We need a heavy-lift cargo quadcopter for companies that supply mountain huts, masts and building sites no truck can reach. They own the machines, fly them every day and mend them in their own workshop, so a broken arm or a dead motor has to be something they can change with hand tools and spares. Plan for 200 aircraft a year.

It must lift 30 kg, hung underneath on a ring or sling up to 10 mm thick, and let go on command within a second while the load is still hanging. I want 30 minutes in the air empty and 15 minutes with the full load. The customers' chargers are for 18-cell lithium packs, 68.4 V nominal. No single battery may weigh more than 16 kg, and the aircraft without batteries has to stay under 45 kg so that two people can carry it. Ready to fly, it has to fit a 3.5 x 3.5 m pad and stay under 1 m high. For transport it gets a space of 1.2 x 1.2 x 1.2 m in a van. Packing and unpacking should take no tools and leave no loose parts to lose, and it must refuse to start if someone hasn't set it up properly.

It lives outdoors: rain, dust, days of 40 °C, rough ground. Count on landings at 3 g without the load. The pilot needs control and a live picture of the load out to 8 km, and a warning of obstacles ahead.

## Design

**1. What the brief means in newtons and watts**

- My mass budget is 59 kg ready to fly. The pieces add up to about 64 kg, so I size for that: 94 kg at take-off, or 94 x 9.81 / 4 = 231 N a rotor in hover.
- Climbing and wind need reserve. I ask 520 N of each rotor, 2.25 times the hover thrust. The hook then sees 30 x 9.81 x 2.25 = 660 N, and I set a proof load of 900 N.
- A 3 g landing without load puts 64 x 9.81 x 3 / 4 = 470 N on each leg. I also hold the batteries down against a 2 g rebound.

**2. Large, slow rotors, because the empty half hour decides**

Hover power at a given thrust falls as the rotor grows. With 56 inch rotors, empty hover takes about 6,050 W. Two packs of 30 Ah hold 4.1 kWh, and 80% of that lasts 33 minutes. Rotors of 40 inches would need 1.4 times the power and stop at 23.

The rotor axes stand 1,638 x 1,628 mm apart, which leaves about 206 mm between discs.

**3. Batteries in the middle of a ladder frame**

One battery of this energy would weigh 27.6 kg, so there are two of 13.8 kg. Standing them on a central plate is the obvious layout, but 324 mm packs on a frame top at 732 mm would reach 1,056 mm.

I leave the middle open instead. Two side beams and two crossbeams form a ladder, and the packs drop into a sheet cradle between them, over the hook. The beams are 60 x 25 x 2 mm box in 6061. At full thrust a side beam carries 520 N x 639 mm = 332 N m at its inner deck screws, about 80 MPa.

Rubber cushions carry the packs and two swing clamps hold them down. The sockets float 1.5 mm each way to follow the plugs, and the packs stand 2 mm clear of them, so they carry no weight.

**4. Arms that fold past each other**

- Detachable arms would leave loose parts and exposed plugs. Arms that drop straight down don't fit: the rotor is 710 mm from the hinge, and the arm is only 702 mm above the ground.
- Folding them level along the body puts front and rear arms in the same place. I therefore roll the hinge axis 13° about the arm. Front arms fold back and up, rear arms forward and down, with the same fittings turned over. Folded, the rotor centres are about 850 and 550 mm above the ground.
- The arm is a 50 x 46 mm carbon tube. At the socket's mouth 520 N x 624 mm = 324 N m gives 93 MPa.
- The roll has a price: at full thrust, 520 x 0.71 x sin 13° = 83 N m tries to fold the front arms, and the motor's reaction adds 28. An eccentric latch shaft, 75 mm from the hinge pin, draws the arm on to two stop screws with about 1.3 kN. That keeps it tight up to 97 N m, against 50 in loaded hover. At full thrust the arm can lift slightly off the screws, and the latch alone holds it.
- A sprung catch locks the latch lever. A magnetic switch sees each shut latch, and the aircraft arms only with all four shut. A rubber pad brakes the swinging arm, and a sprung key holds it when folded.

**5. Direct drive in a closed pod**

A geared motor would be smaller but adds a part that wears. I take a frameless outrunner rated for 18 N m. Loaded hover needs 12.9 N m, or 72%; full thrust needs 29 of its 30 N m peak, which has to be proved with a hot motor and low packs.

The shaft runs in two 6004 bearings. The speed controller sits under a finned lid beside the motor, so the three phase leads stay short.

Blades are bought in carbon-epoxy. At 2,700 rpm each pulls 5.9 kN on a 10 mm shoulder screw held at both ends: about 40 MPa in shear and 240 in bending, low for a 12.9 screw, which yields at 1,080. They swing back along the arm for packing.

**6. A hook that needs no power to hold**

An electromagnet would drop the load when power fails. Here an 8 mm steel pin crosses a 12 mm jaw. When it is shut, servo horn and link stand in line, so pushing on the pin can't turn the servo.

With dry friction of 0.6, a hanging 30 kg holds the pin with about 180 N. On the 10.5 mm crank that takes about 2.1 N m with the friction of its joints, against 2.3 rated and 7 at stall. Friction in the pin's bushes comes on top and is still to be worked out. The pin moves 20 mm and clears the jaw by 1 mm.

**7. Legs**

Each side is one 28 x 1.2 mm tube, bent into two legs and a skid and splayed 10°. At the socket 470 N x 107 mm gives 77 MPa in sideways bending, even if the crossbars give no help. The feet sit 125 mm inside the legs, so on flat ground the skid sees at most 470 N x 125 mm, or 90 MPa. A stone under its middle gives up to 940 N x 825 mm / 4 = 194 N m, or 299 MPa; 6061-T6 yields at 276. Unless the legs prove to stiffen it enough, the tube needs a thicker wall.

**8. Wiring and weather**

- Both packs feed two copper bus bars in the rear bay. The flight controller and compass sit at the nose, and the front pack's leads run side by side so that their fields cancel.
- Arm leads pass through corner block, hinge and tube; a sleeve guards them across the hinge. The tube holds 95 mm of slack; folding takes 75.
- Foam gaskets seal the bays, and the trays have drains.
- Bought units include receiver, downward camera, obstacle radar, positioning unit, flight controller, packs, sockets and servo.

**Making 200 a year**

- Frame, hinges and hubs: sawn, milled or turned from aluminium. The hinge is 7075. Changes cost no tooling.
- Cradle, bulkheads, trays and decks: laser-cut 5052, folded where needed, with an inner bend radius of one thickness.
- Pod housing, cap and lid: die-cast A380, 800 of each a year. This asks for draft and even walls, about 2.5 mm.
- Tee shells and lenses: injection-moulded.
- Canopies: vacuum-formed ASA, 2 mm, with 3° of draft.

**Assembly**

1. Bond and screw corner blocks and beams; rivet in the cradle with its load beam and release.
2. Fit the trays with bus bars, power modules and hub board, then the landing gear.
3. Build each motor and boom, wire the pod from below and close it with the cap.
4. Screw on the hinge roots, thread the arm leads through, slide in the loom bushes, pin the arms and fit the latches.
5. Connect the harness from above; fit decks and canopies.
6. Fit and balance the propellers; drop in the packs.

**Service**

A motor is unscrewed and disconnected from below once the pod cap is off, and lifts off upward. The spare comes with its propeller, as the two are balanced together. An arm comes off with its hinge root, in which its leads are glued. That also needs canopy and deck off, for a rear arm at both ends, as its signal plug is in the front bay. Hand tools do both jobs, but the latch switch's lead must be sealed in again.

**Check against the brief**

The model that follows still lacks the switches, the parachute, the fuses, the blade straps and the stop button I call for in the table and the weak spots; every one of them must be in before I release it.

| Target | Verdict |
|---|---|
| 30 kg payload | Thrust met on paper, 2.25 times the weight; a 10 mm ring fits the 12 mm jaw; 900 N proof load to be tested |
| Release within 1 s | 150° at 400°/s is 0.4 s unloaded; under load to be tested |
| 30 min empty, 15 loaded | 33 and 17 min worked out at sea level without the parachute (loaded at about 11.3 kW); to be flown with it. At 2,000 m thin air makes that about 29.5 and 16, a miss when empty: I have to ask how high the sites lie, and the packs may have to grow |
| 18 cells, 68.4 V | Met |
| Battery under 16 kg | Met, 13.8 kg |
| Under 45 kg without batteries | Met, about 36 kg without the parachute, which must stay under 8 |
| 3.5 m pad, under 1 m high | Met, 3.06 x 3.05 m and 0.83 m |
| 1.2 m cube, no tools, no loose parts | Met, about 1.06 x 0.89 x 0.99 m folded; latches and clamps work by hand and stay on |
| No start unless set up | Missed in part: arm latches and seated packs are sensed; pack clamps, folded blades and an arm left folded with its latch shut aren't. Arming must also wait for switches that see both clamps screwed down over the packs and all four arms fully open; where they sit and how their leads reach the bays has to be worked out. For the blades, the flight controller first turns the rotors just fast enough to throw them open, and stops if one that stays folded shakes the frame; that speed and the limit for the shaking have to be tested |
| Rain, dust, 40 °C | To be tested |
| 3 g landing | Leg tube up to about 90 of 276 MPa on flat ground, not shown on rough; tube and joints to be drop-tested |
| 8 km, load picture, obstacle warning | Units fitted, radio rated for 10 km; to be tested |
| Repair with hand tools | To be tested; an arm change also needs sealant |
| Flown every day | Fatigue of beams, hinges and blade screws to be worked out |

**Weak spots, all open until changed**

- The aircraft is about 5 kg over my mass budget. I must still find where to save it.
- With four rotors, losing one loses the aircraft. It needs a parachute that by itself stops the other rotors, which could catch its lines, and then fires; its size and lowest useful height have to be worked out, and its mass eats into the 3 minutes that empty flight has to spare.
- Only washer friction holds the folded blades; nothing ties them to the arm. Each arm needs a captive strap for them.
- At full thrust the front arms can lift slightly off their stop screws. To prevent that, the latch must pull over 111 / 0.075 = 1,480 N; lever force and wear at that have to be worked out.
- The motor leads have no fuse beyond the packs' own. Each arm's plus lead needs one at the bus bar, with a rating worked out to carry full thrust and still blow before the lead burns. Its room has to be worked out too: it is longer than the lug it replaces, and the leads bend toward ducts and plugs right behind the lugs.
- There is no stop button on the airframe, and it needs one that stops all four motors. The transmitter stops the motors, and the packs' switches isolate the supply.

design.py (build123d, millimetres) builds the pieces and their assembly, and ends with product, the parts list, where each made piece names the folder of its shop programs. Its other words: bodies: what moves as one, the first standing still; joins: how the copies of a body hold; joints: a tree, each at 0 in the pose drawn; stops: copies that meet at the end of a range; loops: pins that close a linkage; followers: pushed along until they touch; springs: their two ends; cables: drawn only; order: each copy with the way it comes from, and how far; show: about six seconds of the product at work; bends: pressed aside as the other moves; carries: the load of its use; yearly: how many are made in a year; spec: the ratings, loads, sizes and flows of such a product; drives: what moves each axis; tools: tool points with their payload; balances: it walks, flies, swims or balances; tolerances: datums, sizes and fits that matter, by piece. Part 1 of 5:

FILE: design.py
"""Heavy-lift cargo quadcopter: four folding carbon arms, 56 inch rotors, two 18-cell packs, 30 kg of payload. The nose points to -y."""

import functools
import math

from build123d import *


# Layout
ROTOR_X, ROTOR_Y = 819, 814  # rotor axes from the middle
FRAME_Z = 702  # axes of beams and arms above the floor
ARM_SWEEP = 33.5  # arms off the x axis
ARM_LENGTH = 710  # hinge face to rotor axis
HINGE_ROLL = 13  # front arms fold back and up, rear arms forward and down
FOLD_RANGE, LATCH_RANGE, CATCH_RANGE, BLADE_RANGE = 120, 90, 10, 90
CORNERS = {"front left": (-1, -1), "front right": (1, -1), "rear left": (-1, 1), "rear right": (1, 1)}
ROTOR_POSE = {"front left": 122, "front right": 55, "rear left": 60, "rear right": 118}  # blades from the x axis

# Metric threads: pitch, clearance hole, key size, cap head, button head and its height
PITCH = {3: 0.5, 4: 0.7, 5: 0.8, 6: 1, 8: 1.25}
CLEAR = {3: 3.4, 4: 4.5, 5: 5.5, 6: 6.6}
KEY = {3: 2.5, 4: 3, 5: 4, 6: 5}
CAP_HEAD = {3: 5.5, 4: 7, 5: 8.5, 6: 10}
BUTTON_HEAD = {3: (5.7, 1.65, 2), 4: (7.6, 2.2, 2.5), 5: (9.5, 2.75, 3)}
RIVET_D, RIVET_HOLE = 4, 4.1  # ISO 15977
CLINCH_HOLE, STUD_HOLE = 5.4, 4  # for M4 self-clinching nuts and studs
RIVET_NUT_HOLE, RIVET_NUT_HEAD, RIVET_NUT_T = 6, 9, 0.8  # M4; decks and trays seat on the flat heads, which sets the squeeze of their gaskets
LEAD_IN, DOWEL_PRESS = 0.5, 0.02  # holes for dowels and hinge bushes are reamed that much under

# Beams and corner blocks
BEAM_H, BEAM_W, BEAM_WALL, BEAM_R = 60, 25, 2, 2
SIDE_X, SIDE_END = 184.5, 355
CROSS_Y, CROSS_END = 412.5, 142
PLUG_L, PLUG_PLAY, PLUG_LEAD = 45, (0.25, 0.3), 1  # epoxy fills the play in width and height, and bears 3.5 MPa at full thrust
PLUG_SCREWS = [(along, z) for along in (9, 36) for z in (-19, 19)]  # from the beam's end
PLUG_HOLE = 32  # lightening
CORNER_FACE, CORNER_WALL, CORNER_FILLET = 32, 13, 8.5  # half width of the hinge's seat, and the wall behind it
CORNER_POCKET, CORNER_SEAL_T = (27, 46, 6.5), 8  # the deck shuts it above and a foam seal below
CABLE_BORE = 30  # also the pilot of the hinge root
SWITCH_HOLE, SWITCH_HOLE_AT = 3.5, (-15, 39, 13)  # for the lead of the latch switch

# Bulkheads, decks, trays and ducts
BAY_Y = 134.5  # face of a bulkhead
BULKHEAD_T, BULKHEAD_TOP, BULKHEAD_FOOT, BULKHEAD_TAB = 1.5, 50, 22, 26
BULKHEAD_FLANGE_X, BULKHEAD_TAB_H = 166, 48
BULKHEAD_RIVETS = [(16, z) for z in (-14, 14)]  # from the face
PLATE_T, PLATE_START, PLATE_R = 1.5, 137, 5
DECK_CORNERS = [(197, 360), (213, 378), (179, 429)]
TRAY_CORNERS = [(197, 394), (96, 394, 1), (96, 425)]
TRAY_DRAIN, TRAY_DRAINS = 3, [(x, y) for x in (-110, 110) for y in (170, 370)]
BAY_GASKET_T, TRAY_GASKET_LIP = 1.2, 1.3  # the lip presses on the leg sockets
DECK_OPENING = [(172, 184), (172, 362), (149, 400)]  # inside the gaskets
TRAY_OPENING = [(172, 157), (172, 362), (160, 382), (86, 382), (86, 400)]
PLATE_SCREWS_Y, PLATE_SCREWS_X = (175, 290), (-70, 70)  # along the side beams and the crossbeams
TRAY_EDGE_SCREWS = [(x, 14) for x in (-70, 70)]  # in the foot of the bulkhead
DECK_EDGE_SCREWS = [(x, 29) for x in (-100, 100)]  # in its top flange
DECK_GROMMET, DECK_CABLE_AT = (20, 15, 25), (-85, 335)  # hole, bore and flange
DUCT_W, DUCT_H, DUCT_WALL, DUCT_R, DUCT_X, DUCT_L = 20, 40, 1.5, 3, 155, 280
TRAY_GROMMET = (12, 8, 16)
GROMMETS = [(30, 365), (20, 185)]  # radar and servo leads

# Batteries and cradle
PACK_W, PACK_D, PACK_H, PACK_GAP = 274, 127, 324, 8
PACK_CROWN, PACK_LID, PACK_EDGE = 10, 42, 8
PACK_NOSE, NOSE_GAP, NOSE_SKIRT = (96, 53, 20), 2, 4.5  # carries the plug; it stands clear of the socket, and its skirt sheds the rain
SOCKET_AT = 29  # from the bulkhead's face
SOCKET_FLANGE, SOCKET_HEAD, SOCKET_BODY, SOCKET_EAR_T = (96, 30, 12), (66, 28), (56, 20, 24), 4
SOCKET_FLOAT, SOCKET_SPACER = 1.5, (6, 13, 1.2)  # the socket follows the pack so far each way; shank, flange and its thickness
SOCKET_SCREWS = [(x, y) for x in (-41, 41) for y in (-8, 8)]
SOCKET_POLE = 16  # plus and minus from the middle
CONTACT_D, CONTACT_TAIL, PLUG_PIN = 12, 10, (8, 22)
SHROUD_D, SHROUD_DEPTH, SHROUD_CONE = 8.6, 8, 2  # keeps a finger off the live contacts, and leads the pins in
CRADLE_T, CRADLE_W, CRADLE_Z = 1.5, 288, 457
CRADLE_FLANGE, CRADLE_LEDGE, CRADLE_LEDGE_X, CRADLE_TAB = 26, 30, (20, 136), 30
CRADLE_SIDE_Z, CRADLE_WINDOW = (464, 668), (78, 150, 14)
CRADLE_STUDS = [(x, FRAME_Z) for x in (-115, -70, 70, 115)]  # flush toward the packs
CRADLE_SIDE_RIVETS = [(16, z) for z in (485, 647)]  # from the wall
SPLICE_L, SPLICE_W, SPLICE_RIVETS = 132, 25, (-58, -30, 30, 58)  # joins a wall's two ledges over the load beam
CUSHION, CUSHION_X, CUSHION_Y = (56, 22, 6), 104, 34  # three under each pack
GUIDE_W, GUIDE_T, GUIDE_RIB, GUIDE_H = 36, 4, 6, 16
GUIDE_ENDS, GUIDE_SCREWS = (-100, 165), (-75, 75)  # from the middle of the cradle's side
GUIDE_BEVEL, GUIDE_WEDGE, GUIDE_LAND = 12, 24, 1  # lead-ins of its face and its rib
PACK_LEAD_IN = (8, 25)  # of posts and ramps
RAMP_W, RAMP_T, RAMP_TONGUE, RAMP_TAIL = 20, 4, (2.5, 19), 7  # the tongue covers the edge of the cradle's wall
POST_X, POST_W, POST_H = 140.5, 28, 32
POST_SCREWS, POST_CBORE = [(-4, y) for y in (-8, 8)], (8, 25)  # from the side beam's middle
CLAMP_X, CLAMP_W, CLAMP_T, CLAMP_RISE = 168, 48, 4, 20
CLAMP_HEEL, CLAMP_WEB, CLAMP_REACH, THUMB_L = 28, 21, 52, 16  # from the thumb screw
CLAMP_PAD = (12, 4)  # width and thickness

# Load beam and release; z from the beam's top
LOAD_BEAM_W, LOAD_BEAM_H, LOAD_BEAM_SCREWS = 22, 20, (-6, 6)
LOAD_BEAM_SLOTS, LOAD_BEAM_SLOT = (-92, -46, 46), (36, 10)
JAW_GAP, JAW_FAR, JAW_NEAR, JAW_DEPTH, JAW_R = 12, 10, 24, 60, 4.5
RELEASE_D, RELEASE_Z, RELEASE_TIP, RELEASE_END = 8, -50, -13, 40
RELEASE_FORK, RELEASE_DOWEL, RELEASE_BUSH = (3.2, 9), 3, (10, 10)  # bushes to ISO 3547
RELEASE_EYE, CRANK_R, SERVO_SWING = 36, 10.5, 150  # shut, horn and link stand in line, so that no push on the pin opens it
LINK_L, LINK_W, LINK_T, LINK_PLAY = 30, 8, 3, 0.1
CRANK_PIN, CRANK_HEAD = (4, 4, 3.5), (7, 3)  # a shoulder screw: diameter, shoulder and thread
SERVO_CASE, SERVO_AXIS, SERVO_EARS, SERVO_EAR_T = (40.4, 20, 36.7), 10.1, 54.5, 2.5  # standard servo
SERVO_HOLES, SERVO_UP = (49.5, 10), 7.5
SERVO_PLATE, SERVO_PLATE_T, SERVO_PLATE_SCREWS = (64, 59), 3, (72, 102)

# Landing gear
LEG_D, LEG_WALL, LEG_SPLAY, LEG_BEND = 28, 1.2, 10, 90
LEG_TOP_X, LEG_SEAT, LEG_BOLT = 162, 6, 30  # under the frame; the tube's end and its bolt from there
LEG_SOCKET_T, LEG_SOCKET_L, LEG_CHEEK_H, LEG_PLAY = 35, 50, 56, 0.2
FOOT_D, FOOT_L, FOOT_Y = 36, 66, 288
BAR_D, BAR_WALL, BAR_Z, BAR_SEAT = 16, 1.5, 453, 19
TEE_WALL, TEE_L, TEE_REACH, TEE_RIVET, TEE_PLAY = 3, 56, 54, 43, 0.15
TEE_FLARE = [(0, 15.5, 22), (17, 13.5, 19), (36, 10.4, 10.4)]  # along the crossbar, half width, half height
BRACKET_L, BRACKET_T, BRACKET_Z, BRACKET_SLIT, BRACKET_PLAY = 78, 24, (-11, 21), 2, 0.1
BRACKET_PLATE, BRACKET_EAR, BRACKET_SCREW_Z = (62, 5, 84), (9, -19), -14
RADAR_SIZE, RADAR_Z, RADAR_SCREWS = (60, 18, 54), 57, (-20, 20)

# Canopies; y from the wall toward the bay, z from the skirt's edge
CANOPY_Y, CANOPY_Z, CANOPY_WALL, CANOPY_DRAFT = 282, 672, 2, 3
CANOPY_HALF_W, CANOPY_L, CANOPY_NOSE = 182, 246, (44, 80)
CANOPY_CORNER_R, CANOPY_NOSE_R, CANOPY_EDGE_R, CANOPY_BLEND = 30, 45, 12, 6
CANOPY_NOTCH_Y, CANOPY_NOTCH_Z, CANOPY_SWEEP = 183, 63.7, (44, 14)  # the skirt clears frame and hinges, and sweeps up at its ends
FRONT_POST, REAR_POST = 25, 15  # standoffs under the tops
BAND_FOOT, BAND_TOP, BAND_H, BAND_PROUD, BAND_START = 64, 53, 114, 8, 24
DISH_X, DISH_R, DISH_RISE = 110, 300, 10  # the front top sweeps up toward its sides
SKIRT_NICK = (4, 12)  # in the middle of the nose
SHOULDER_X, SHOULDER_Y, SHOULDER_H = 122, 112, 96
SHOULDER_FOOT, SHOULDER_TOP = (92, 150, 30), (62, 100, 20)  # width, length and corner radius
FRONT_POSTS = [(x, y) for x in (-102, 102) for y in (315, 385)]
REAR_POSTS = [(x, y) for x in (-55, 55) for y in (315, 385)]
GASKET_T, GASKET_W, SEAL_T = 2, 8, 0.8

# Arm hinge; x along the arm from the hinge face, y toward the hinge pin, z along the pin
HINGE_H, ROOT_BACK, ROOT_FILLET = 60, 32, 8.5
PIN_Y, PIN_D, EAR_R = 38, 10, 12
LATCH_X, LATCH_Y, LATCH_D, LATCH_EAR_R = -4, -37, 16, 13
KNUCKLE_H, KNUCKLE_SLOT = 36, (-13, 20, 38.2)  # the slot's floor, inner wall and height
TONGUE_H, TONGUE_SLOT, SLOT_R = 26, (-22, -15.5, 30), 4.5
TONGUE_TIP, TONGUE_INNER, TONGUE_R = -21, -21, 74.5  # the outer flank is an arc about the hinge pin
ROOT_SCREWS = [(y, z) for y in (-12, 12) for z in (-21.5, 21.5)]
ROOT_CBORE, ROOT_SPIGOT, ROOT_BORE = (11, 14), 3, 25
FACE_GAP, ARM_STOP_Z, ARM_STOP_L = 0.3, 22, 12  # the open arm bears on two set screws
ROOT_MOUTH, SOCKET_MOUTH, LOOM_D, LOOM_BUSH_L = 2, 2, 16, 20  # radii that the leads' sleeve bends over
DAMPER, DAMPER_Z, DAMPER_SQUEEZE = (14, 24, 8), 5, 1.5  # rubs on the knuckle
LOCK_KEY, LOCK_NOSE, LOCK_PLAY = (18, 8, 10), 13.5, 0.2  # locks the folded arm; the middle of its nose from the pin
LOCK_TRAVEL, LOCK_SPARE, LOCK_SCREW_L = 9, 0.5, 55
LOCK_SPRING, LOCK_SPRING_SEAT = (0.6, 5.7, 14, 34), (6, 18)  # wire, outside, coils and free length
CAM_THROW = 0.3  # draws the arm on to its stop screws, which are set until the lever shuts with 70 N: 1.3 kN on the hook
DETENT_Z, DETENT_GAP, DETENT_BALL, DETENT_STROKE, DETENT_L = 22, 0.2, 3.5, 1, 14
FLUTE_D, FLUTE_DEPTH, FLUTE_Z = 5, 0.8, 19  # for the detent's ball
SWITCH_L, LATCH_MAGNET, MAGNET_SINK = 25, (5, 3), 0.5
STOP_D, STOP_L = 4, 16
BUSH_OD, BUSH_L, BUSH_FLANGE = 12, 12, 18  # ISO 3547
PIN_HEAD, PIN_GROOVE, PIN_TAIL = (15, 2.5), (9.6, 1.1), 3  # groove to DIN 471; the tail's cone draws the knuckle against the damper
LATCH_HEAD, LATCH_CUT, LATCH_CUT_R, LATCH_DRIVE, LATCH_PLAY = (20, 2.5), 29, 1, (14, 9, 3.8), 0.4
LEVER_L, LEVER_W, LEVER_T, LEVER_TAIL, LEVER_POCKET = 50, 18, 8, 16, 4
CATCH_T, CATCH_SLOT, CATCH_WINDOW, CATCH_FLOOR = 3, 3.3, (8, 34), 1.5  # the safety catch rocks in a slot of the lever
CATCH_TOOTH, CATCH_NOTCH, CATCH_HEEL, CATCH_BUTTON = (10, 14), 2, (38, 3.2), (49, 12)
CATCH_PIVOT, CATCH_DOWEL, CATCH_BOSS = (28, 4), (2, 14), 3
CATCH_SPRING, CATCH_SPRING_X, CATCH_SPRING_SEAT = (0.4, 3.8, 5, 8), 41, (4.2, 6)  # wire, outside, coils and free length
SOCKET_PROFILE = [(8, 54), (24, 38), (56, 29.5), (86, 27.5)]  # along the arm, radius
SOCKET_SEAT, SOCKET_BORE, SOCKET_RIVET_X = 8, 32, 43
SOCKET_FACE, SOCKET_EDGE_Y = (-18, 17), -40  # the face that bears on the stop screws
TUBE_D, TUBE_WALL, TUBE_PLAY = 50, 2, 0.1

# Pod; x outward from the rotor axis, z from the tube's axis
POD_R, POD_HALF_W, POD_TAIL, POD_H, POD_CORNER = 57, 41, -176, 35, 10
POD_WALL, POD_DECK, POD_DRAFT, POD_SPLIT = 2.5, 3.5, 2, 0.3
POD_TUBE_END, POD_TUB, POD_TUB_HALF_W = -98, (-173, -74), 37
POD_SCREWS = [(x, y) for x in (-156, -110, 54) for y in (-32.5, 32.5)]
POD_BOSS, POD_BOSS_H, POD_FLANGE = 11, 10, 4
POD_PIN_X = -150  # anti-twist screw
NECK_R, NECK_END = 27, 62
BOWL_DEPTH, BOWL_R, BOWL_DRAIN = 31, 20, 3
CAP_BAND = (-150, 18, 4.5)  # middle, width, drop
LID_H, LID_END, LID_EDGE, LID_RIM = 9.5, -61, 4, 3.5
LID_FINS, LID_FIN = (-18, -9, 0, 9, 18), (2.4, 5, -166, -78)  # thickness, height, from, to
LID_SCREWS = [(x, y) for x in (-169, -69) for y in (-33, 33)]
ESC_X, ESC_SIZE = -120, (84, 56, 13)
ESC_SCREWS = [(ESC_X + x, y) for x in (-34, 34) for y in (-24.5, 24.5)]
LENS_D, LENS_FROM, LENS_END, LENS_WALL, LENS_EDGE, LENS_FLANGE = 44, 56, 75, 2, 8, (48, 2)
LAMP_D, LAMP_X, LAMP_SCREWS, BOARD_T = 38, 63, (-14, 14), 1.6

# Motor; z from the top of the pod
MOTOR_R, MOTOR_H = 68, 53
BASE_R, BASE_FOOT_R, BASE_T, BASE_SPIGOT = 66, 55, 7, (60, 3)
STATOR_ID, STATOR_OD, STATOR_Z, STATOR_H, STATOR_SLOTS, END_TURN = 70, 125, 12, 32, 36, 3.5
YOKE_Z, YOKE_T, MAGNET_T, MAGNETS = (10, 48), 2.5, 2.5, 42
BEARING_ID, BEARING_OD, BEARING_W, BEARING_Z = 20, 42, 12, (-2, 27)  # 6004
BEARING_LIP, BEARING_PRESS = (37, 2), 0.02  # the seat is then N7
MOTOR_SCREW_R, PHASE_R, PHASE_HOLE, PHASE_ANGLES = 45, 46, 9, (166, 180, 194)
LEAD_BUSH = (7, 10.5, 1, 10)  # bore, flange, its thickness, shank
HUB_VENT_R, HUB_VENT_D, HUB_VENTS, HUB_DRAIN = 28, 10, 12, 3
COVER_SCREW_R, COVER_T, COVER_CUP = 25.5, 2, (38, 6)
SHAFT_BORE, SHAFT_END, SHAFT_GROOVE, SHAFT_SHOULDER, SHAFT_PILOT = 14, -6.5, (19, 1.3), 27, 4  # groove to DIN 471
FLANGE_D, FLANGE_Z = 50, (43, 49.5)
JOURNAL_PLAY, BELL_PRESS = 0.02, 0.06  # the inner rings slide on, and are bonded under the wave washer's push
WAVE_H, SHIM_T, SHIM_OD = 0.9, 1, 28
BELL_SPIGOT, BELL_RIM, BELL_CHAMFER = 3.5, 2.5, 3
BELL_VENT_D, BELL_VENTS = 18, 8

# Propeller; z from the top of the bell
PIVOT_X, PIVOT_D, PIVOT_SHOULDER = 45, 10, 25  # ISO 7379
HUB_NECK, HUB_W, HUB_PLATE_Z, HUB_SCREW_R, HUB_BORE = 52, 38, (2, 11), 19, 20
HUB_BOSS, HUB_ROOM = (16, -4), (28, 6)  # diameter and lower end of the bolts' bosses, which dip into two vents, and of the hollow
HUB_TOP_T, HUB_TOP_HOLE, WASHER_T, WASHER_D = 5, 10.1, 2.5, 36
SHANK_T, SHANK_R, SHANK_L = 13, 21, 24
BLADE_BUSH, BLADE_BUSH_L, BLADE_BOND, BLADE_PLAY = 14, 12.5, 0.1, 0.35
DISC, DISC_SEAT, DISC_BITE = (20, 10.2, 0.5), (20.4, 1.2), 0.1  # DIN 2093 C, 1.15 high when free; two in series press the washers on the blade with 230 N
BLADE_ROWS = [  # from the pivot, chord, pitch angle, leading edge, rise, thickness
    (22, 40, 0, 19.5, 0, 12.6), (44, 58, 10, 22, 0, 12), (62, 78, 17, 24, 0.5, 10.5), (95, 92, 19, 28, 1, 9),
    (160, 96, 17, 33, 1, 8.2), (260, 86, 13, 30, -2, 7.2), (400, 70, 9, 24, -8, 5.7), (530, 55, 6.5, 18, -15, 4.2),
    (620, 42, 5, 12, -20, 3), (652, 29, 4.5, 6, -22, 2.3), (666, 12, 4.5, -1, -23, 1.6)]
BLADE_CAMBER, BLADE_LAND = 0.045, 0.9

# Electrics
BUS_L, BUS_W, BUS_T = 262, 12, 5
BUS_BARS = {"plus": (255, 16), "minus": (295, 35)}  # y and height of the posts
BUS_POST_X, BUS_POST_D = 57, 16
BUS_TAPS = {"front": 123, "rear": 76, "front pack": 103, "rear pack": -SOCKET_POLE, "module": 38}
LUG, RING_TERMINAL = (26, 10, 2, 11), (18, 4.9, 0.8, 9.5)  # length, barrel, thickness and width
FEED_FUSE, FUSE_TONGUE = (50, 10, 0.8, 9.5), 10  # the same
ARM_PLUG, ARM_PLUG_AT, ARM_PLUG_POLE = (23, 25, 12), (150, 240), 5.5  # each half; the arm's half passes the bores of hinge root and corner block
ARM_PLUG_SCREWS, ARM_PLUG_EAR, ARM_PLUG_NOSE = (-15, 15), 6, 10
CLIP_BASE, CLIP_BORE, CLIP_UP, CLIP_Z, CLIP_Y = 16, 4, 3.2, (600, 480), -18  # hold the servo's lead
HUB_BOARD, HUB_BOARD_Y, HUB_BOARD_POST, HUB_BOARD_HOLES = (110, 80), 290, 10, (100, 70)
HUB_PLUGS = {"front left": (-38, -29), "controller": (-12, -29), "radar": (10, -29), "front right": (38, -29), "rear left": (-28, -7), "front pack": (2, -7),
             "rear pack": (17, -7), "rear right": (28, -7), "servo": (-12, 33), "supply": (32, 33)}
PILOT_SIZE, PILOT_Y, PAD_T = (80, 50, 22), 340, 3  # flight controller
GNSS_D, GNSS_H, GNSS_Y = 54, 30, 394
MODULE_SIZE, MODULE_X, MODULE_Y = (76, 44, 13), 26, 358
RECEIVER_SIZE, RECEIVER_Y = (56, 34, 12), 402
ANTENNA_D, ANTENNA_H, UNIT_SCREWS = 36, 25, (-18, 18)
CAMERA_SIZE, CAMERA_SCREWS, CAMERA_Z, CAMERA_EAR_T = (30, 30, 34), (-22, 22), -5, 3  # behind the crossbeam, where the radar doesn't hide the load

# Worked out from the above
FRAME_TOP, FRAME_FOOT = FRAME_Z + BEAM_H / 2, FRAME_Z - BEAM_H / 2
DECK_Z, TRAY_TOP = FRAME_TOP + RIVET_NUT_T, FRAME_FOOT - RIVET_NUT_T
DECK_TOP, TRAY_Z = DECK_Z + PLATE_T, TRAY_TOP - PLATE_T
CAMERA_Y = CROSS_Y - BEAM_W / 2 - RIVET_NUT_T - CAMERA_SIZE[1] / 2
ARM_WAY = Vector(math.cos(math.radians(ARM_SWEEP)), -math.sin(math.radians(ARM_SWEEP)), 0)  # of the front right arm
CORNER_AT = Vector(ROTOR_X, -ROTOR_Y, 0) - ARM_WAY * (ARM_LENGTH + ROOT_BACK)  # middle of its hinge's seat
PLUG_W, PLUG_H = BEAM_W - 2 * (BEAM_WALL + PLUG_PLAY[0]), BEAM_H - 2 * (BEAM_WALL + PLUG_PLAY[1])
BULKHEAD_HALF_W = SIDE_X - BEAM_W / 2
LEDGE_TOP = CRADLE_Z + CRADLE_T
SPLICE_AT = CRADLE_LEDGE - SPLICE_W / 2  # from the wall
PACK_Z = LEDGE_TOP + CUSHION[2]
PACK_Y = (PACK_GAP + PACK_D) / 2
SPACER_H = RIVET_NUT_T + SOCKET_EAR_T + SOCKET_SPACER[2]
LOAD_BEAM_L = 2 * (BAY_Y - CRADLE_T)
SERVO_Y, SERVO_Z = RELEASE_EYE + LINK_L + CRANK_R, RELEASE_Z
RELEASE_TRAVEL = LINK_L + CRANK_R * (1 - math.cos(math.radians(SERVO_SWING))) - math.sqrt(LINK_L ** 2 - (CRANK_R * math.sin(math.radians(SERVO_SWING))) ** 2)
RELEASE_BUSHES = (-JAW_GAP / 2 - RELEASE_BUSH[1], JAW_GAP / 2, JAW_GAP / 2 + JAW_NEAR - RELEASE_BUSH[1])
SERVO_MIDDLE = SERVO_Y + SERVO_CASE[0] / 2 - SERVO_AXIS
SERVO_SCREWS = [(SERVO_MIDDLE + a * SERVO_HOLES[0] / 2, SERVO_Z + b * SERVO_HOLES[1] / 2) for a in (-1, 1) for b in (-1, 1)]
LEG_DOWN = Vector(math.sin(math.radians(LEG_SPLAY)), 0, -math.cos(math.radians(LEG_SPLAY)))  # of the right legs
LEG_L = (FRAME_FOOT - FOOT_D / 2) / -LEG_DOWN.Z  # frame to skid, along the leg
TEE_AT = (FRAME_FOOT - BAR_Z) / -LEG_DOWN.Z
BAR_L = 2 * (LEG_TOP_X + TEE_AT * LEG_DOWN.X - BAR_SEAT)
DAMPER_FLOOR = DAMPER_SQUEEZE - EAR_R - DAMPER[2]
CAM_D = LATCH_D - 0.05 - 2 * CAM_THROW
MAGNET_FLOOR = MAGNET_SINK + LATCH_MAGNET[1] - LATCH_D / 2
LOCK_X = LOCK_KEY[1] - LOCK_KEY[0] - LOCK_NOSE  # of its screw
LOCK_SPRING_L = LOCK_SPRING_SEAT[1] + LOCK_SPARE
STOP_AT = (LATCH_X - (LEVER_W + STOP_D) / 2, LATCH_Y + (LEVER_W + STOP_D) / 2)
TUBE_L = ARM_LENGTH + POD_TUBE_END - SOCKET_SEAT
BLADE_Z = HUB_PLATE_Z[1] + WASHER_T + SHANK_T / 2
HUB_H = HUB_PLATE_Z[1] + SHANK_T + 2 * WASHER_T + BLADE_PLAY
DISC_H = (DISC_SEAT[1] + BLADE_PLAY) / 2 + DISC_BITE
HUB_BOARD_SCREWS = [(a * HUB_BOARD_HOLES[0] / 2, b * HUB_BOARD_HOLES[1] / 2) for a in (-1, 1) for b in (-1, 1)]
X, Y, Z = Vector(1, 0, 0), Vector(0, 1, 0), Vector(0, 0, 1)
STANDING = (Align.CENTER, Align.CENTER, Align.MIN)
HANGING = (Align.CENTER, Align.CENTER, Align.MAX)


def polar(radius, angle):
    return radius * math.cos(math.radians(angle)), radius * math.sin(math.radians(angle))


def circle_of(radius, count, start=0):
    return [polar(radius, start + 360 * k / count) for k in range(count)]


MOTOR_SCREWS, HUB_SCREWS, COVER_SCREWS = circle_of(MOTOR_SCREW_R, 4, 45), circle_of(HUB_SCREW_R, 4, 45), circle_of(COVER_SCREW_R, 3, 15)
LATCH_FLUTES = [polar((LATCH_D + FLUTE_D) / 2 - FLUTE_DEPTH, angle) for angle in (90, 180, 270)]
PHASE_HOLES = [polar(PHASE_R, angle) for angle in PHASE_ANGLES]
LOCK_FLUTE = tuple(Vector(0, PIN_Y) + Vector(polar(LOCK_NOSE, 180 - FOLD_RANGE)))[:2]


def drill(places, way, diameter, depth):
    """Holes from each place along way, in the part being built."""
    with Locations(*[Plane(place, z_dir=way) for place in places]):
        Cylinder(diameter / 2, depth, align=STANDING, mode=Mode.SUBTRACT)


def tap(places, way, size, depth):
    """Blind threads, with the core hole three pitches deeper."""
    drill(places, way, size, depth)
    drill(places, way, size - PITCH[size], depth + 3 * PITCH[size])


def outline(corners):
    """A polygon whose corners are (x, y), or (x, y, radius) where they are rounded."""
    if sum(a[0] * b[1] - b[0] * a[1] for a, b in zip(corners, [*corners[1:], corners[0]])) < 0:
        corners = corners[::-1]
    with BuildSketch() as sketch:
        Polygon(*[corner[:2] for corner in corners], align=None)
        for corner in corners:
            if len(corner) > 2:
                fillet(sketch.vertices().sort_by_distance((*corner[:2], 0))[0], corner[2])
    return sketch.sketch


def both_sides(corners):
    """The right half of an outline, completed about the y axis."""
    return [*corners, *[(-corner[0], *corner[1:]) for corner in reversed(corners)]]


def turned(corners):
    """The half section (radius, z) of a round piece, ready to revolve about z."""
    return Plane.XZ * outline(corners)


def flange_section(thickness, reach):
    """A square bend of one thickness' radius, and its leg; the web ends at x = 0 and lies on y = 0."""
    with BuildSketch() as section:
        with Locations((0, 2 * thickness)):
            Circle(2 * thickness)
            Circle(thickness, mode=Mode.SUBTRACT)
        Rectangle(2 * thickness, 2 * thickness, align=Align.MIN, mode=Mode.INTERSECT)
        with Locations((thickness, 2 * thickness)):
            Rectangle(thickness, reach - 2 * thickness, align=Align.MIN)
    return section.sketch


def flange(middle, outward, width, thickness, reach):
    """Folds a flange up from the web's edge, in the part being built."""
    extrude(Plane(middle, x_dir=outward, z_dir=outward.cross(Z)) * flange_section(thickness, reach), width / 2, both=True)


# ---------------------------------------------------------------- Canopies


def canopy_plan(inset):
    side, nose = CANOPY_HALF_W - inset, CANOPY_L - inset
    slant = math.atan2(CANOPY_NOSE[0], CANOPY_NOSE[1])
    cheek_y = CANOPY_L - CANOPY_NOSE[1] - inset * math.tan(slant / 2)
    cheek_x = side - (nose - cheek_y) * math.tan(slant)
    return outline(both_sides([(side, -inset, CANOPY_CORNER_R - inset), (side, -cheek_y, CANOPY_NOSE_R - inset), (cheek_x, -nose, CANOPY_NOSE_R - inset)]))


@functools.cache
def canopy_form(front, inset=0, below=0):
    """The hood as a solid: its outside, or with inset its inside. As formed, it runs on below the skirt."""
    top = DECK_TOP + (FRONT_POST if front else REAR_POST) + CANOPY_WALL - CANOPY_Z - inset
    with BuildPart() as hood:
        extrude(Pos(0, 0, -below) * canopy_plan(inset - below * math.tan(math.radians(CANOPY_DRAFT))), top + below + front * DISH_RISE, taper=CANOPY_DRAFT)
        if front:
            with BuildSketch(Plane.XZ):
                with Locations((0, top + inset + DISH_R)):
                    SlotCenterToCenter(2 * DISH_X, 2 * (DISH_R + inset))
            extrude(amount=CANOPY_L + 1, both=True, mode=Mode.SUBTRACT)
        fillet([edge for edge in hood.edges() if edge.center().Z > top - 0.1 and abs(abs(edge.center().X) - DISH_X) > 0.1], CANOPY_EDGE_R - inset)
        if front:  # the raised band runs over the top and down the nose
            with BuildPart() as raised:
                for z in (-below, BAND_H - inset):
                    half, lean = BAND_FOOT + (BAND_TOP - BAND_FOOT) * z / BAND_H, inset + z * math.tan(math.radians(CANOPY_DRAFT))
                    with BuildSketch(Plane.XY.offset(z)):
                        with Locations((0, -(BAND_START + CANOPY_L + BAND_PROUD) / 2)):
                            RectangleRounded(2 * (half - inset), CANOPY_L + BAND_PROUD - BAND_START - 2 * lean, CANOPY_EDGE_R + 2 - inset)
                loft()
                fillet(raised.edges().group_by(Axis.Z)[-1], CANOPY_EDGE_R - 2 - inset)
            fillet([edge for edge in hood.edges(Select.NEW) if edge.center().Z > 0.1 - below], CANOPY_BLEND + inset)
        else:  # a shoulder over each antenna
            for side in (-1, 1):
                with BuildPart() as raised:
                    for z, (width, length, radius) in ((top - 1, SHOULDER_FOOT), (SHOULDER_H - inset, SHOULDER_TOP)):
                        with BuildSketch(Plane.XY.offset(z)):
                            with Locations((side * (SHOULDER_X - 4), -SHOULDER_Y)):
                                RectangleRounded(width - inset, length - inset, radius - inset / 2)
                    loft()
                    fillet(raised.edges().group_by(Axis.Z)[-1], 2 * CANOPY_EDGE_R - inset)
                fillet(hood.edges(Select.NEW), CANOPY_BLEND + inset)
    return hood.part


def canopy_notch():
    """What is trimmed off the skirt to clear frame and hinges, seen from the side as (y, z)."""
    run, rise = CANOPY_SWEEP
    return [(10, -1), (10, CANOPY_NOTCH_Z), (-CANOPY_NOTCH_Y, CANOPY_NOTCH_Z), (-CANOPY_NOTCH_Y, rise), (-CANOPY_NOTCH_Y - run, -1)]


def canopy_screws(front):
    return [(x, CANOPY_Y - y) for x, y in (FRONT_POSTS if front else REAR_POSTS)]


def make_canopy(front):
    with BuildPart() as canopy:
        add(canopy_form(front))
        add(canopy_form(front, CANOPY_WALL), mode=Mode.SUBTRACT)
        extrude(Plane.YZ * outline(canopy_notch()), CANOPY_HALF_W + 1, both=True, mode=Mode.SUBTRACT)
        drill([(x, y, CANOPY_NOTCH_Z) for x, y in canopy_screws(front)], Z, CLEAR[5], BAND_H)
        if front:
            with Locations((0, -CANOPY_L - BAND_PROUD)):
                Box(SKIRT_NICK[0], 2 * BAND_PROUD, SKIRT_NICK[1], align=STANDING, mode=Mode.SUBTRACT)
    return canopy.part


def make_front_canopy():
    return make_canopy(True)


def make_rear_canopy():
    return make_canopy(False)


def make_canopy_gasket():
    rim = CANOPY_NOTCH_Z * math.tan(math.radians(CANOPY_DRAFT)) + CANOPY_WALL / 2
    with BuildPart() as gasket:
        with BuildSketch():
            add(canopy_plan(rim - GASKET_W / 2))
            add(canopy_plan(rim + GASKET_W / 2), mode=Mode.SUBTRACT)
            Rectangle(3 * CANOPY_HALF_W, 2 * (CROSS_Y - CANOPY_Y + BEAM_W / 4), mode=Mode.INTERSECT)
        extrude(amount=GASKET_T)
    return gasket.part


# ---------------------------------------------------------------- Propeller


def blade_mean(row, share):
    """(y, z) of the camber line at that share of the chord."""
    _, chord, pitch, lead, rise, _ = row
    y = lead - share * chord * math.cos(math.radians(pitch))
    return y, rise + y * math.tan(math.radians(pitch)) + 4 * share * (1 - share) * chord * BLADE_CAMBER * min(pitch / 4, 1)


def blade_skins(row, hand, count=8):
    """Back and face, each from the round nose to the land of the trailing edge."""
    thickness = row[5]
    skins = []
    for side in (1, -1):
        points = []
        for k in range(count + 1):
            share = (k / count) ** 2
            y, z = blade_mean(row, share)
            half = 1.54 * (thickness - BLADE_LAND / 3) * math.sqrt(share * (1 - share) ** 3) + share * BLADE_LAND / 2
            points.append(Vector(row[0], hand * y, z + side * half))
        ways = [Z * side * 1.54 * thickness / count, (points[-1] * 3 - points[-2] * 4 + points[-3]) / 2]
        skins.append(Edge.make_spline(points, ways, parameters=list(range(count + 1)), scale=False))
    return skins


def aerofoil(row, hand):
    back, face = blade_skins(row, hand)
    return Wire([back, Edge.make_line(back @ 1, face @ 1), face])


def blade_stations(count=40):
    """Rows at even steps, on a curve through BLADE_ROWS that never overshoots them."""
    pairs = list(zip(BLADE_ROWS, BLADE_ROWS[1:]))
    steps = [math.dist(a[:2], b[:2]) for a, b in pairs]
    rates = [[(v - u) / step for u, v in zip(a, b)] for (a, b), step in zip(pairs, steps)]
    slopes = [rates[0], *([2 * p * q / (p + q) if p * q > 0 else 0 for p, q in zip(a, b)] for a, b in zip(rates, rates[1:])), rates[-1]]
    rows = []
    for i in range(count):
        run, k = i * sum(steps) / (count - 1), 0
        while k < len(steps) - 1 and run > steps[k]:
            run, k = run - steps[k], k + 1
        t, step = run / steps[k], steps[k]
        rows.append([(1 + 2 * t) * (1 - t) ** 2 * a + t * (1 - t) ** 2 * step * p + t * t * (3 - 2 * t) * b + t * t * (t - 1) * step * q
                     for a, b, p, q in zip(*pairs[k], slopes[k], slopes[k + 1])])
    return rows


def make_blade(hand):
    """Bought in balanced pairs; hand 1 turns anticlockwise, seen from above. At full thrust the root carries 5.9 kN of pull.

    Carbon skins at 45 degrees over a light core keep flutter above 3,300 rpm.
    """
    with BuildPart() as blade:
        with BuildSketch():
            Circle(SHANK_R)
            Rectangle(SHANK_L, 2 * SHANK_R, align=(Align.MIN, Align.CENTER))
        extrude(amount=SHANK_T / 2, both=True, taper=1)
        drill([(0, 0, -SHANK_T / 2)], Z, BLADE_BUSH, SHANK_T)
        add(Solid.make_loft([aerofoil(row, hand) for row in blade_stations()]))
    return blade.part


def make_blade_ccw():
    return make_blade(1)


def make_blade_cw():
    return make_blade(-1)


def hub_plan():
    with BuildSketch() as plan:
        SlotCenterToCenter(2 * PIVOT_X, HUB_W)
        Circle(HUB_NECK / 2)
        fillet([v for v in plan.vertices() if abs(v.X) < PIVOT_X / 2 and abs(v.Y) > 1], 12)
    return plan.sketch


def make_propeller_hub():
    with BuildPart() as hub:
        Cylinder(HUB_NECK / 2, HUB_PLATE_Z[0], align=STANDING)
        with Locations(*[(x, 0, HUB_BOSS[1]) for x in (-PIVOT_X, PIVOT_X)]):
            Cylinder(HUB_BOSS[0] / 2, HUB_PLATE_Z[0] - HUB_BOSS[1], align=STANDING)
        extrude(Pos(0, 0, HUB_PLATE_Z[0]) * hub_plan(), HUB_H - HUB_PLATE_Z[0])
        for side in (-1, 1):  # the middle block stops the blades at a right angle
            with Locations((side * (2 * PIVOT_X - SHANK_R - 0.2), 0, HUB_PLATE_Z[1])):
                Box(2 * PIVOT_X, HUB_NECK, HUB_H, align=STANDING, mode=Mode.SUBTRACT)
        pivots = [(x, 0, HUB_H + HUB_TOP_T - PIVOT_SHOULDER) for x in (-PIVOT_X, PIVOT_X)]
        drill(pivots, Z, PIVOT_D, PIVOT_SHOULDER)
        drill(pivots, -Z, 8, HUB_H)
        drill([(0, 0, 0)], Z, HUB_BORE, HUB_H)
        drill([(0, 0, HUB_ROOM[1])], Z, HUB_ROOM[0], HUB_H)
        drill([(x, y, 0) for x, y in HUB_SCREWS], Z, CLEAR[5], HUB_H)
    return hub.part


def make_hub_top_plate():
    with BuildPart() as plate:
        extrude(hub_plan(), HUB_TOP_T)
        chamfer(plate.edges().group_by(Axis.Z)[-1], 1.5)
        drill([(x, 0, 0) for x in (-PIVOT_X, PIVOT_X)], Z, HUB_TOP_HOLE, HUB_TOP_T)
        drill([(x, 0, 0) for x in (-PIVOT_X, PIVOT_X)], Z, *DISC_SEAT)
        drill([(x, y, 0) for x, y in HUB_SCREWS], Z, CLEAR[5], HUB_TOP_T)
    return plate.part


def blade_bush_section():
    bore, skin = PIVOT_D / 2 + 0.025, (BLADE_BUSH - BLADE_BOND) / 2
    return [(bore, 0), (skin, 0), (skin, BLADE_BUSH_L - LEAD_IN), (skin - LEAD_IN, BLADE_BUSH_L), (bore + LEAD_IN, BLADE_BUSH_L), (bore, BLADE_BUSH_L - LEAD_IN)]


def make_blade_bush():
    """Bonded into the blade's eye."""
    with BuildPart() as bush:
        revolve(turned(blade_bush_section()), Axis.Z)
    return bush.part


# ---------------------------------------------------------------- Pod


def pod_plan(inset=0, tail=POD_TAIL):
    """A keyhole: round under the motor, straight along the tube."""
    with BuildSketch() as plan:
        Circle(POD_R - inset)
        Rectangle(-tail, 2 * (POD_HALF_W - inset), align=(Align.MAX, Align.CENTER))
        fillet([v for v in plan.vertices() if tail + 1 < v.X < -1 and abs(v.Y) > 1], 20 + inset)
        fillet(plan.vertices().group_by(Axis.X)[0], POD_CORNER - inset)
    return plan.sketch


def half_round(start, end, radius, side):
    """A bar along the tube's axis, above (side 1) or below the split."""
    with BuildPart() as bar:
        with BuildSketch(Plane.YZ.offset(start)):
            Circle(radius)
            with Locations((0, side * (POD_SPLIT + radius))):
                Rectangle(3 * radius, 2 * radius, mode=Mode.INTERSECT)
        extrude(amount=end - start)
    return bar.part


def pod_passage():
    """Seats of tube and lens, with the groove for the lens's flange."""
    seat, groove = LENS_D / 2 + 0.2, LENS_FLANGE[0] / 2 + 0.7
    start, end = LENS_FROM - 0.1, LENS_FROM + LENS_FLANGE[1] + 0.1
    with BuildPart() as passage:
        revolve(outline([(POD_TAIL - 20, 0), (POD_TAIL - 20, TUBE_D / 2), (0, TUBE_D / 2), (20, seat), (start, seat), (start, groove, 0.5),
                         (end, groove, 0.5), (end, seat), (NECK_END + 20, seat), (NECK_END + 20, 0)]), Axis.X)
    return passage.part


def pod_room():
    """The room under the motor, open below."""
    with BuildPart() as room:
        extrude(Pos(0, 0, POD_SPLIT) * pod_plan(POD_WALL, POD_TUBE_END), POD_H - POD_DECK - POD_SPLIT, taper=POD_DRAFT + 1)
        fillet(room.edges().group_by(Axis.Z)[-1], 1)
    return room.part


def pod_ears(side):
    """Bosses of the two screws beside the lens. Their pads close on each other before the lens is squeezed."""
    x, y = POD_SCREWS[-1]
    with BuildPart() as ears:
        with BuildSketch(Plane((x, 0, side * POD_SPLIT), x_dir=Y, z_dir=side * Z)):
            with Locations((0, side * 7)):
                RectangleRounded(2 * y + POD_BOSS + 1, POD_BOSS + 15, POD_BOSS / 2)
        extrude(amount=POD_FLANGE + 2, taper=POD_DRAFT)
        with Locations(*[Plane((x, end * y, side * TUBE_PLAY), z_dir=side * Z) for end in (-1, 1)]):
            Cylinder(POD_BOSS / 2 - 1, 2 * POD_SPLIT, align=STANDING)
    return ears.part


def pod_housing_casting():
    floor = POD_SPLIT + POD_DECK
    with BuildPart() as tub:  # for the speed controller, open above, arched over the tube
        with BuildSketch(Plane.XY.offset(POD_H)):
            with Locations((sum(POD_TUB) / 2, 0)):
                RectangleRounded(POD_TUB[1] - POD_TUB[0], 2 * POD_TUB_HALF_W, 3)
            with Locations(*[(x - 2, y + math.copysign(2, y)) for x, y in LID_SCREWS[:2]]):
                RectangleRounded(11, 11, 3.5, mode=Mode.SUBTRACT)
        extrude(amount=floor - POD_H, taper=1.5)
        fillet(tub.edges().group_by(Axis.Z)[0], 1)
        add(half_round(POD_TAIL, 0, TUBE_D / 2 + 3, 1), mode=Mode.SUBTRACT)
        with Locations(*[(x, y, floor) for x, y in POD_SCREWS[:4]]):
            Cone(POD_BOSS / 2 + 0.4, POD_BOSS / 2, POD_BOSS_H - floor, align=STANDING, mode=Mode.SUBTRACT)
    with BuildPart() as housing:
        extrude(Pos(0, 0, POD_SPLIT) * pod_plan(), POD_H - POD_SPLIT, taper=POD_DRAFT)
        add([half_round(0, NECK_END, NECK_R, 1), pod_ears(1)])
        add([tub.part, pod_room(), pod_passage()], mode=Mode.SUBTRACT)
        with Locations((0, 0, POD_H - POD_DECK)):  # pilot for the motor's base
            Cone(BASE_SPIGOT[0] / 2 + 0.1, BASE_SPIGOT[0] / 2 + 0.3, POD_DECK, align=STANDING, mode=Mode.SUBTRACT)
    return housing.part


def make_pod_housing():
    with BuildPart() as housing:
        add(pod_housing_casting())
        drill([(x, y, 0) for x, y in POD_SCREWS], Z, 5, POD_BOSS_H + 0.5)
        drill([(x, y, POD_H) for x, y in MOTOR_SCREWS], -Z, CLEAR[5], POD_DECK)
        drill([(x, y, POD_H) for x, y in PHASE_HOLES], -Z, PHASE_HOLE, POD_DECK)
        tap([(x, y, POD_H) for x, y in LID_SCREWS[:2]], -Z, 3, 7)
        drill([(x, y, POD_H) for x, y in LID_SCREWS[2:]], -Z, 3, POD_DECK)
    return housing.part


def pod_bowl(inset):
    radius, depth = POD_R - 0.5 - inset, BOWL_DEPTH - inset
    with BuildPart() as bowl:
        revolve(turned([(0, -POD_SPLIT), (radius, -POD_SPLIT), (radius - depth * math.tan(math.radians(2 * POD_DRAFT)), -depth, BOWL_R - inset), (0, -depth)]), Axis.Z)
    return bowl.part

def pod_cap_casting():
    middle, width, drop = CAP_BAND
    skin = TUBE_D / 2 + 3
    radius = skin - 0.5
    with BuildPart() as band:
        section = outline([(middle - width / 2 - 3, 0), (middle - width / 2 - 3, radius - 6), (middle - width / 2, radius, 2), (middle + width / 2, radius, 2),
                           (middle + width / 2 + 3, radius - 6), (middle + width / 2 + 3, 0)])
        revolve(Pos(0, 0, -drop) * section, Axis((0, 0, -drop), X))
        split(bisect_by=Plane.XY.offset(-POD_FLANGE / 2), keep=Keep.BOTTOM)
    with BuildPart() as cap:
        extrude(Pos(0, 0, -POD_SPLIT) * pod_plan(-0.5), -POD_FLANGE, taper=POD_DRAFT)
        add([half_round(POD_TAIL + 1, 0, skin, -1), half_round(0, NECK_END, NECK_R, -1), pod_bowl(0), band.part, pod_ears(-1)])
        add([pod_bowl(POD_WALL), pod_passage()], mode=Mode.SUBTRACT)
    return cap.part


def make_pod_cap():
    with BuildPart() as cap:
        add(pod_cap_casting())
        drill([(x, y, 0) for x, y in POD_SCREWS], -Z, CLEAR[5], BOWL_DEPTH)
        drill([(POD_PIN_X, 0, 0)], -Z, 5, TUBE_D)
        drill([(0, 0, 0)], -Z, BOWL_DRAIN, BOWL_DEPTH)
    return cap.part


def lid_room():
    """Room for the speed controller, whose heat spreader lies against the ceiling."""
    with BuildPart() as room:
        with BuildSketch():
            with Locations((ESC_X, 0)):
                RectangleRounded(ESC_SIZE[0] + 3, ESC_SIZE[1] + 6, 2)
        extrude(amount=LID_H - POD_WALL, taper=2 * POD_DRAFT)
        fillet(room.edges().group_by(Axis.Z)[-1], 0.6)
    return room.part


def pod_lid_casting():
    half = POD_HALF_W - POD_H * math.tan(math.radians(POD_DRAFT))
    tail = POD_TAIL + POD_HALF_W - half
    thick, high, start, end = LID_FIN
    with BuildPart() as lid:
        with BuildSketch() as rim:
            with Locations(((tail + LID_END) / 2, 0)):
                RectangleRounded(LID_END - tail, 2 * half, POD_CORNER - 3)
            Circle(MOTOR_R + 1.5, mode=Mode.SUBTRACT)
        extrude(amount=LID_RIM, taper=POD_DRAFT)
        with BuildPart() as crown:
            with BuildSketch(Plane.XY.offset(1)):
                with Locations((ESC_X, 0)):
                    RectangleRounded(ESC_SIZE[0] + 9, ESC_SIZE[1] + 13, POD_CORNER - 4)
            extrude(amount=LID_H - 1, taper=2 * POD_DRAFT)
            fillet(crown.edges().group_by(Axis.Z)[-1], LID_EDGE)
        fillet(lid.edges(Select.NEW), 0.6)
        with BuildSketch(Plane.XY.offset(LID_H - 1)):
            with Locations(*[(ESC_X, y) for y in LID_FINS]):
                SlotOverall(end - start - 6, thick)
        extrude(amount=high + 1, taper=3)
        fillet(lid.edges(Select.NEW), 0.6)
        add(lid_room(), mode=Mode.SUBTRACT)
    return lid.part


def make_pod_lid():
    with BuildPart() as lid:
        add(pod_lid_casting())
        drill([(x, y, 0) for x, y in LID_SCREWS + ESC_SCREWS], Z, CLEAR[3], LID_H)
    return lid.part


def lens_room():
    """The inside of the lens, with two posts for the lamp board; z points along the arm."""
    length, seat = LENS_END - LENS_FROM - LENS_WALL, LAMP_X - LENS_FROM
    with BuildPart() as room:
        revolve(turned([(0, 0), (LENS_D / 2 - LENS_WALL, 0), (LENS_D / 2 - LENS_WALL - 0.5, length, LENS_EDGE - LENS_WALL), (0, length)]), Axis.Z)
        with Locations(*[(x, 0, seat) for x in LAMP_SCREWS]):
            Cone(2.9, 3.1, length - seat, align=STANDING, mode=Mode.SUBTRACT)
            Cone(1.2, 1.1, 9, align=STANDING)
    return room.part


def make_lens():
    length, (across, thick) = LENS_END - LENS_FROM, LENS_FLANGE
    with BuildPart() as lens:
        revolve(turned([(0, 0), (across / 2, 0), (across / 2, thick), (LENS_D / 2, thick), (LENS_D / 2 - 0.5, length, LENS_EDGE), (0, length)]), Axis.Z)
        add(lens_room(), mode=Mode.SUBTRACT)
    return lens.part


def make_lamp_board():
    with BuildPart() as board:
        Cylinder(LAMP_D / 2, BOARD_T, align=STANDING)
        drill([(x, 0, 0) for x in LAMP_SCREWS], Z, 3.2, BOARD_T)
    return board.part


def make_speed_controller():
    """Bought; z = 0 is the top of its heat spreader."""
    length, width, height = ESC_SIZE
    with BuildPart() as unit:
        Box(length, width, 4, align=HANGING)
        with Locations((0, 0, -4)):
            with GridLocations(10.5, 11.5, 6, 4):  # transistors, four in parallel for each switch
                Box(10, 11, 2.3, align=HANGING)
            with Locations(*[(x - ESC_X, y) for x, y in ESC_SCREWS]):
                Cylinder(3, 2.3, align=HANGING)
        with Locations((0, 0, -6.3)):
            Box(length, width, 2, align=HANGING)
        with Locations((-18, 0, -8.3)):  # processor and gate drivers
            with GridLocations(16, 24, 3, 2):
                Box(9, 9, 1.5, align=HANGING)
        with Locations((length / 2 - 9, 0, -8.3)):  # terminal block and capacitors
            Box(18, 30, height - 8.3, align=HANGING)
            with GridLocations(1, 44, 1, 2):
                Cylinder(6, 30, align=HANGING)
        drill([(x - ESC_X, y, 0) for x, y in ESC_SCREWS], -Z, 3, 6)
    return unit.part


# ---------------------------------------------------------------- Arm hinge


def root_plan():
    def flank(x, y, radius, side):  # where a flank of 45 degrees leaves the face and meets the ear
        touch = (x + radius * math.sqrt(0.5), y - side * radius * math.sqrt(0.5))
        return (-FACE_GAP, touch[1] - side * (touch[0] + FACE_GAP)), touch

    pin_foot, pin_touch = flank(0, PIN_Y, EAR_R, 1)
    latch_foot, latch_touch = flank(LATCH_X, LATCH_Y, LATCH_EAR_R, -1)
    top, bottom = PIN_Y + EAR_R, LATCH_Y - LATCH_EAR_R
    with BuildSketch() as plan:
        add(outline([(-ROOT_BACK, top - 6, 3), (-ROOT_BACK, bottom + 6, 3), (TONGUE_SLOT[0] - 2, bottom, 3), (LATCH_X, bottom), latch_touch,
                     (*latch_foot, ROOT_FILLET), (*pin_foot, ROOT_FILLET), pin_touch, (0, top), (DAMPER_FLOOR - 4, top, 3)]))
        with Locations((0, PIN_Y)):
            Circle(EAR_R)
        with Locations((LATCH_X, LATCH_Y)):
            Circle(LATCH_EAR_R)
    return plan.sketch


def root_slots():
    """Floor, and outline as (y, z), of the slots for knuckle and tongue."""
    return [(floor, outline([(wall, -height / 2, SLOT_R), (side * 70, -height / 2), (side * 70, height / 2), (wall, height / 2, SLOT_R)]))
            for (floor, wall, height), side in ((KNUCKLE_SLOT, 1), (TONGUE_SLOT, -1))]


def damper_plan(play=0):
    """As (y, z) of the root."""
    with BuildSketch() as plan:
        with Locations((PIN_Y, DAMPER_Z)):
            RectangleRounded(DAMPER[0] + play, DAMPER[1] + play, SLOT_R)
    return plan.sketch


def make_hinge_damper():
    """80 Shore A; squeezed by a fifth, it brakes the swinging arm with about 3 N m."""
    with BuildPart() as damper:
        extrude(damper_plan(), DAMPER[2])
    return damper.part


def lock_plan(play=0):
    """About the key's screw; its nose points to the hinge pin."""
    length, width, _ = LOCK_KEY
    with BuildSketch() as plan:
        with Locations(((length - width) / 2, 0)):
            SlotOverall(length + play, width + play)
    return plan.sketch


def make_fold_lock_key():
    """Rides on the knuckle's cheek, and springs into its flute when the arm is folded; there it holds 30 N m. A push on its screw frees the arm."""
    with BuildPart() as key:
        extrude(lock_plan(), -LOCK_KEY[2])
        chamfer(key.edges().group_by(Axis.Z)[-1], LEAD_IN)
        drill([(0, 0, 0)], -Z, 4, LOCK_KEY[2])
    return key.part


def make_fold_lock_spring():
    return make_coil_spring(LOCK_SPRING, LOCK_SPRING_L)


def make_loom_bush():
    """Grips the leads' sleeve in the root, and seals the way into the bay."""
    return make_ring(LOOM_D, ROOT_BORE, LOOM_BUSH_L)


def make_hinge_root():
    with BuildPart() as root:
        extrude(root_plan(), HINGE_H / 2, both=True)
        for floor, slot in root_slots():
            extrude(Plane.YZ.offset(floor) * slot, 2 * ROOT_BACK, mode=Mode.SUBTRACT)
        extrude(Plane.YZ.offset(DAMPER_FLOOR) * damper_plan(0.4), DAMPER[2], mode=Mode.SUBTRACT)
        with BuildSketch(Plane.YZ.offset(-ROOT_BACK)):
            Circle(CABLE_BORE / 2 - 0.05)
        extrude(amount=-ROOT_SPIGOT)
        chamfer(root.faces().sort_by(Axis.X)[0].edges(), LEAD_IN)
        drill([(0, 0, 0)], -X, ROOT_BORE, 2 * ROOT_BACK)
        fillet(root.edges(Select.LAST).filter_by(GeomType.CIRCLE).sort_by(Axis.X)[-1], ROOT_MOUTH)
        tap([(-FACE_GAP, 0, z) for z in (-ARM_STOP_Z, ARM_STOP_Z)], -X, 8, ARM_STOP_L + 2)
        drill([(0, y, z) for y, z in ROOT_SCREWS], -X, CLEAR[6], ROOT_BACK)
        drill([(0, y, z) for y, z in ROOT_SCREWS], -X, *ROOT_CBORE)
        for (x, y), diameter in (((0, PIN_Y), PIN_D), ((LATCH_X, LATCH_Y), LATCH_D), (STOP_AT, STOP_D - DOWEL_PRESS)):
            drill([(x, y, -HINGE_H / 2)], Z, diameter, HINGE_H)
        drill([(-ROOT_BACK, LATCH_Y, z) for z in (-DETENT_Z, DETENT_Z)], X, 6, ROOT_BACK + LATCH_X)  # either way up, one takes the detent and one the switch
        with Locations(*[(LATCH_X + LATCH_EAR_R, LATCH_Y, side * HINGE_H / 2) for side in (-1, 1)]):  # for the safety catch
            Box(2 * LATCH_EAR_R, CATCH_SLOT, 2 * CATCH_NOTCH, mode=Mode.SUBTRACT)
        extrude(Pos(LOCK_X, PIN_Y, LOCK_TRAVEL - KNUCKLE_H / 2) * lock_plan(LOCK_PLAY), -HINGE_H, mode=Mode.SUBTRACT)
        drill([(LOCK_X, PIN_Y, HINGE_H / 2)], -Z, CLEAR[4], HINGE_H)
        drill([(LOCK_X, PIN_Y, HINGE_H / 2)], -Z, *LOCK_SPRING_SEAT)
    return root.part


def socket_plan():
    """Knuckle, face and hooked tongue. The flank behind the knuckle meets the root when the arm is folded."""
    stop = Vector(KNUCKLE_SLOT[0], EAR_R)
    normal = math.degrees(math.atan2(stop.Y, stop.X) + math.acos(EAR_R / stop.length)) - FOLD_RANGE
    touch = Vector(0, PIN_Y) + Vector(polar(EAR_R, normal))
    far = touch + Vector(polar(60, normal - 90))
    end = SOCKET_PROFILE[-1][0] + 1
    with BuildSketch() as plan:
        add(outline([(0, SOCKET_EDGE_Y), (end, SOCKET_EDGE_Y), (end, far.Y + 6), (far.X - 6 / math.tan(math.radians(90 - normal)), far.Y + 6), (touch.X, touch.Y),
                     (7, PIN_Y), (0, SOCKET_FACE[1] - 1)]))
        with Locations((0, PIN_Y)):
            Circle(EAR_R)
        with BuildSketch():
            with Locations((0, PIN_Y)):
                Circle(TONGUE_R)
            with Locations((TONGUE_TIP, TONGUE_INNER)):
                Rectangle(-TONGUE_TIP, LATCH_D + 2, align=(Align.MIN, Align.MAX), mode=Mode.INTERSECT)
        with Locations((LATCH_X, LATCH_Y)):
            Circle(LATCH_D / 2, mode=Mode.SUBTRACT)
            Rectangle(LATCH_D / 2, LATCH_D, align=(Align.MIN, Align.MAX), mode=Mode.SUBTRACT)
        for corner in ((0, TONGUE_INNER, 0), (3, PIN_Y - EAR_R, 0)):
            fillet(plan.vertices().sort_by_distance(corner)[0], SLOT_R)
        fillet(plan.vertices().sort_by_distance((TONGUE_TIP, TONGUE_INNER, 0))[0], 2)
    return plan.sketch


def socket_steps():
    """Height and outline of the steps that clear the root's ears."""
    low, high = SOCKET_FACE
    return [(TONGUE_H / 2, outline([(-30, low + 6), (0, low + 6), (0, low), (12, low - 12, SLOT_R + 2), (12, -70), (-30, -70)])),
            (KNUCKLE_H / 2, outline([(-30, high - 6), (0, high - 6), (0, high), (13.5, high + 13.5, SLOT_R + 2), (70, high + 13.5), (70, 70), (-30, 70)]))]


def socket_blank():
    """Half section (x, radius) of the turned blank."""
    end, radius = SOCKET_PROFILE[-1]
    bore = (TUBE_D + TUBE_PLAY) / 2
    return [(TONGUE_TIP, SOCKET_BORE / 2), (TONGUE_TIP, SOCKET_PROFILE[0][1]), *SOCKET_PROFILE[:-1], (end - LEAD_IN, radius), (end, radius - LEAD_IN),
            (end, bore + LEAD_IN), (end - LEAD_IN, bore), (SOCKET_SEAT, bore), (SOCKET_SEAT, SOCKET_BORE / 2)]


def make_arm_socket():
    with BuildPart() as socket:
        revolve(outline(socket_blank()), Axis.X)
        extrude(socket_plan(), HINGE_H / 2, both=True, mode=Mode.INTERSECT)
        for height, step in socket_steps():
            for side in (-1, 1):
                extrude(Pos(0, 0, side * height) * step, side * HINGE_H, mode=Mode.SUBTRACT)
        drill([(0, PIN_Y, -HINGE_H / 2)], Z, BUSH_OD - DOWEL_PRESS, HINGE_H)
        drill([(SOCKET_RIVET_X, 0, -HINGE_H / 2)], Z, RIVET_HOLE, HINGE_H)
        drill([(*LOCK_FLUTE, -KNUCKLE_H / 2)], Z, LOCK_KEY[1] + 2 * LOCK_PLAY, LOCK_TRAVEL)
        with BuildSketch():  # rounded mouth
            Rectangle(2 * SOCKET_MOUTH, SOCKET_BORE / 2 + SOCKET_MOUTH, align=(Align.CENTER, Align.MIN))
            with Locations((SOCKET_MOUTH, SOCKET_BORE / 2 + SOCKET_MOUTH)):
                Circle(SOCKET_MOUTH, mode=Mode.SUBTRACT)
        revolve(axis=Axis.X, mode=Mode.SUBTRACT)
    return socket.part
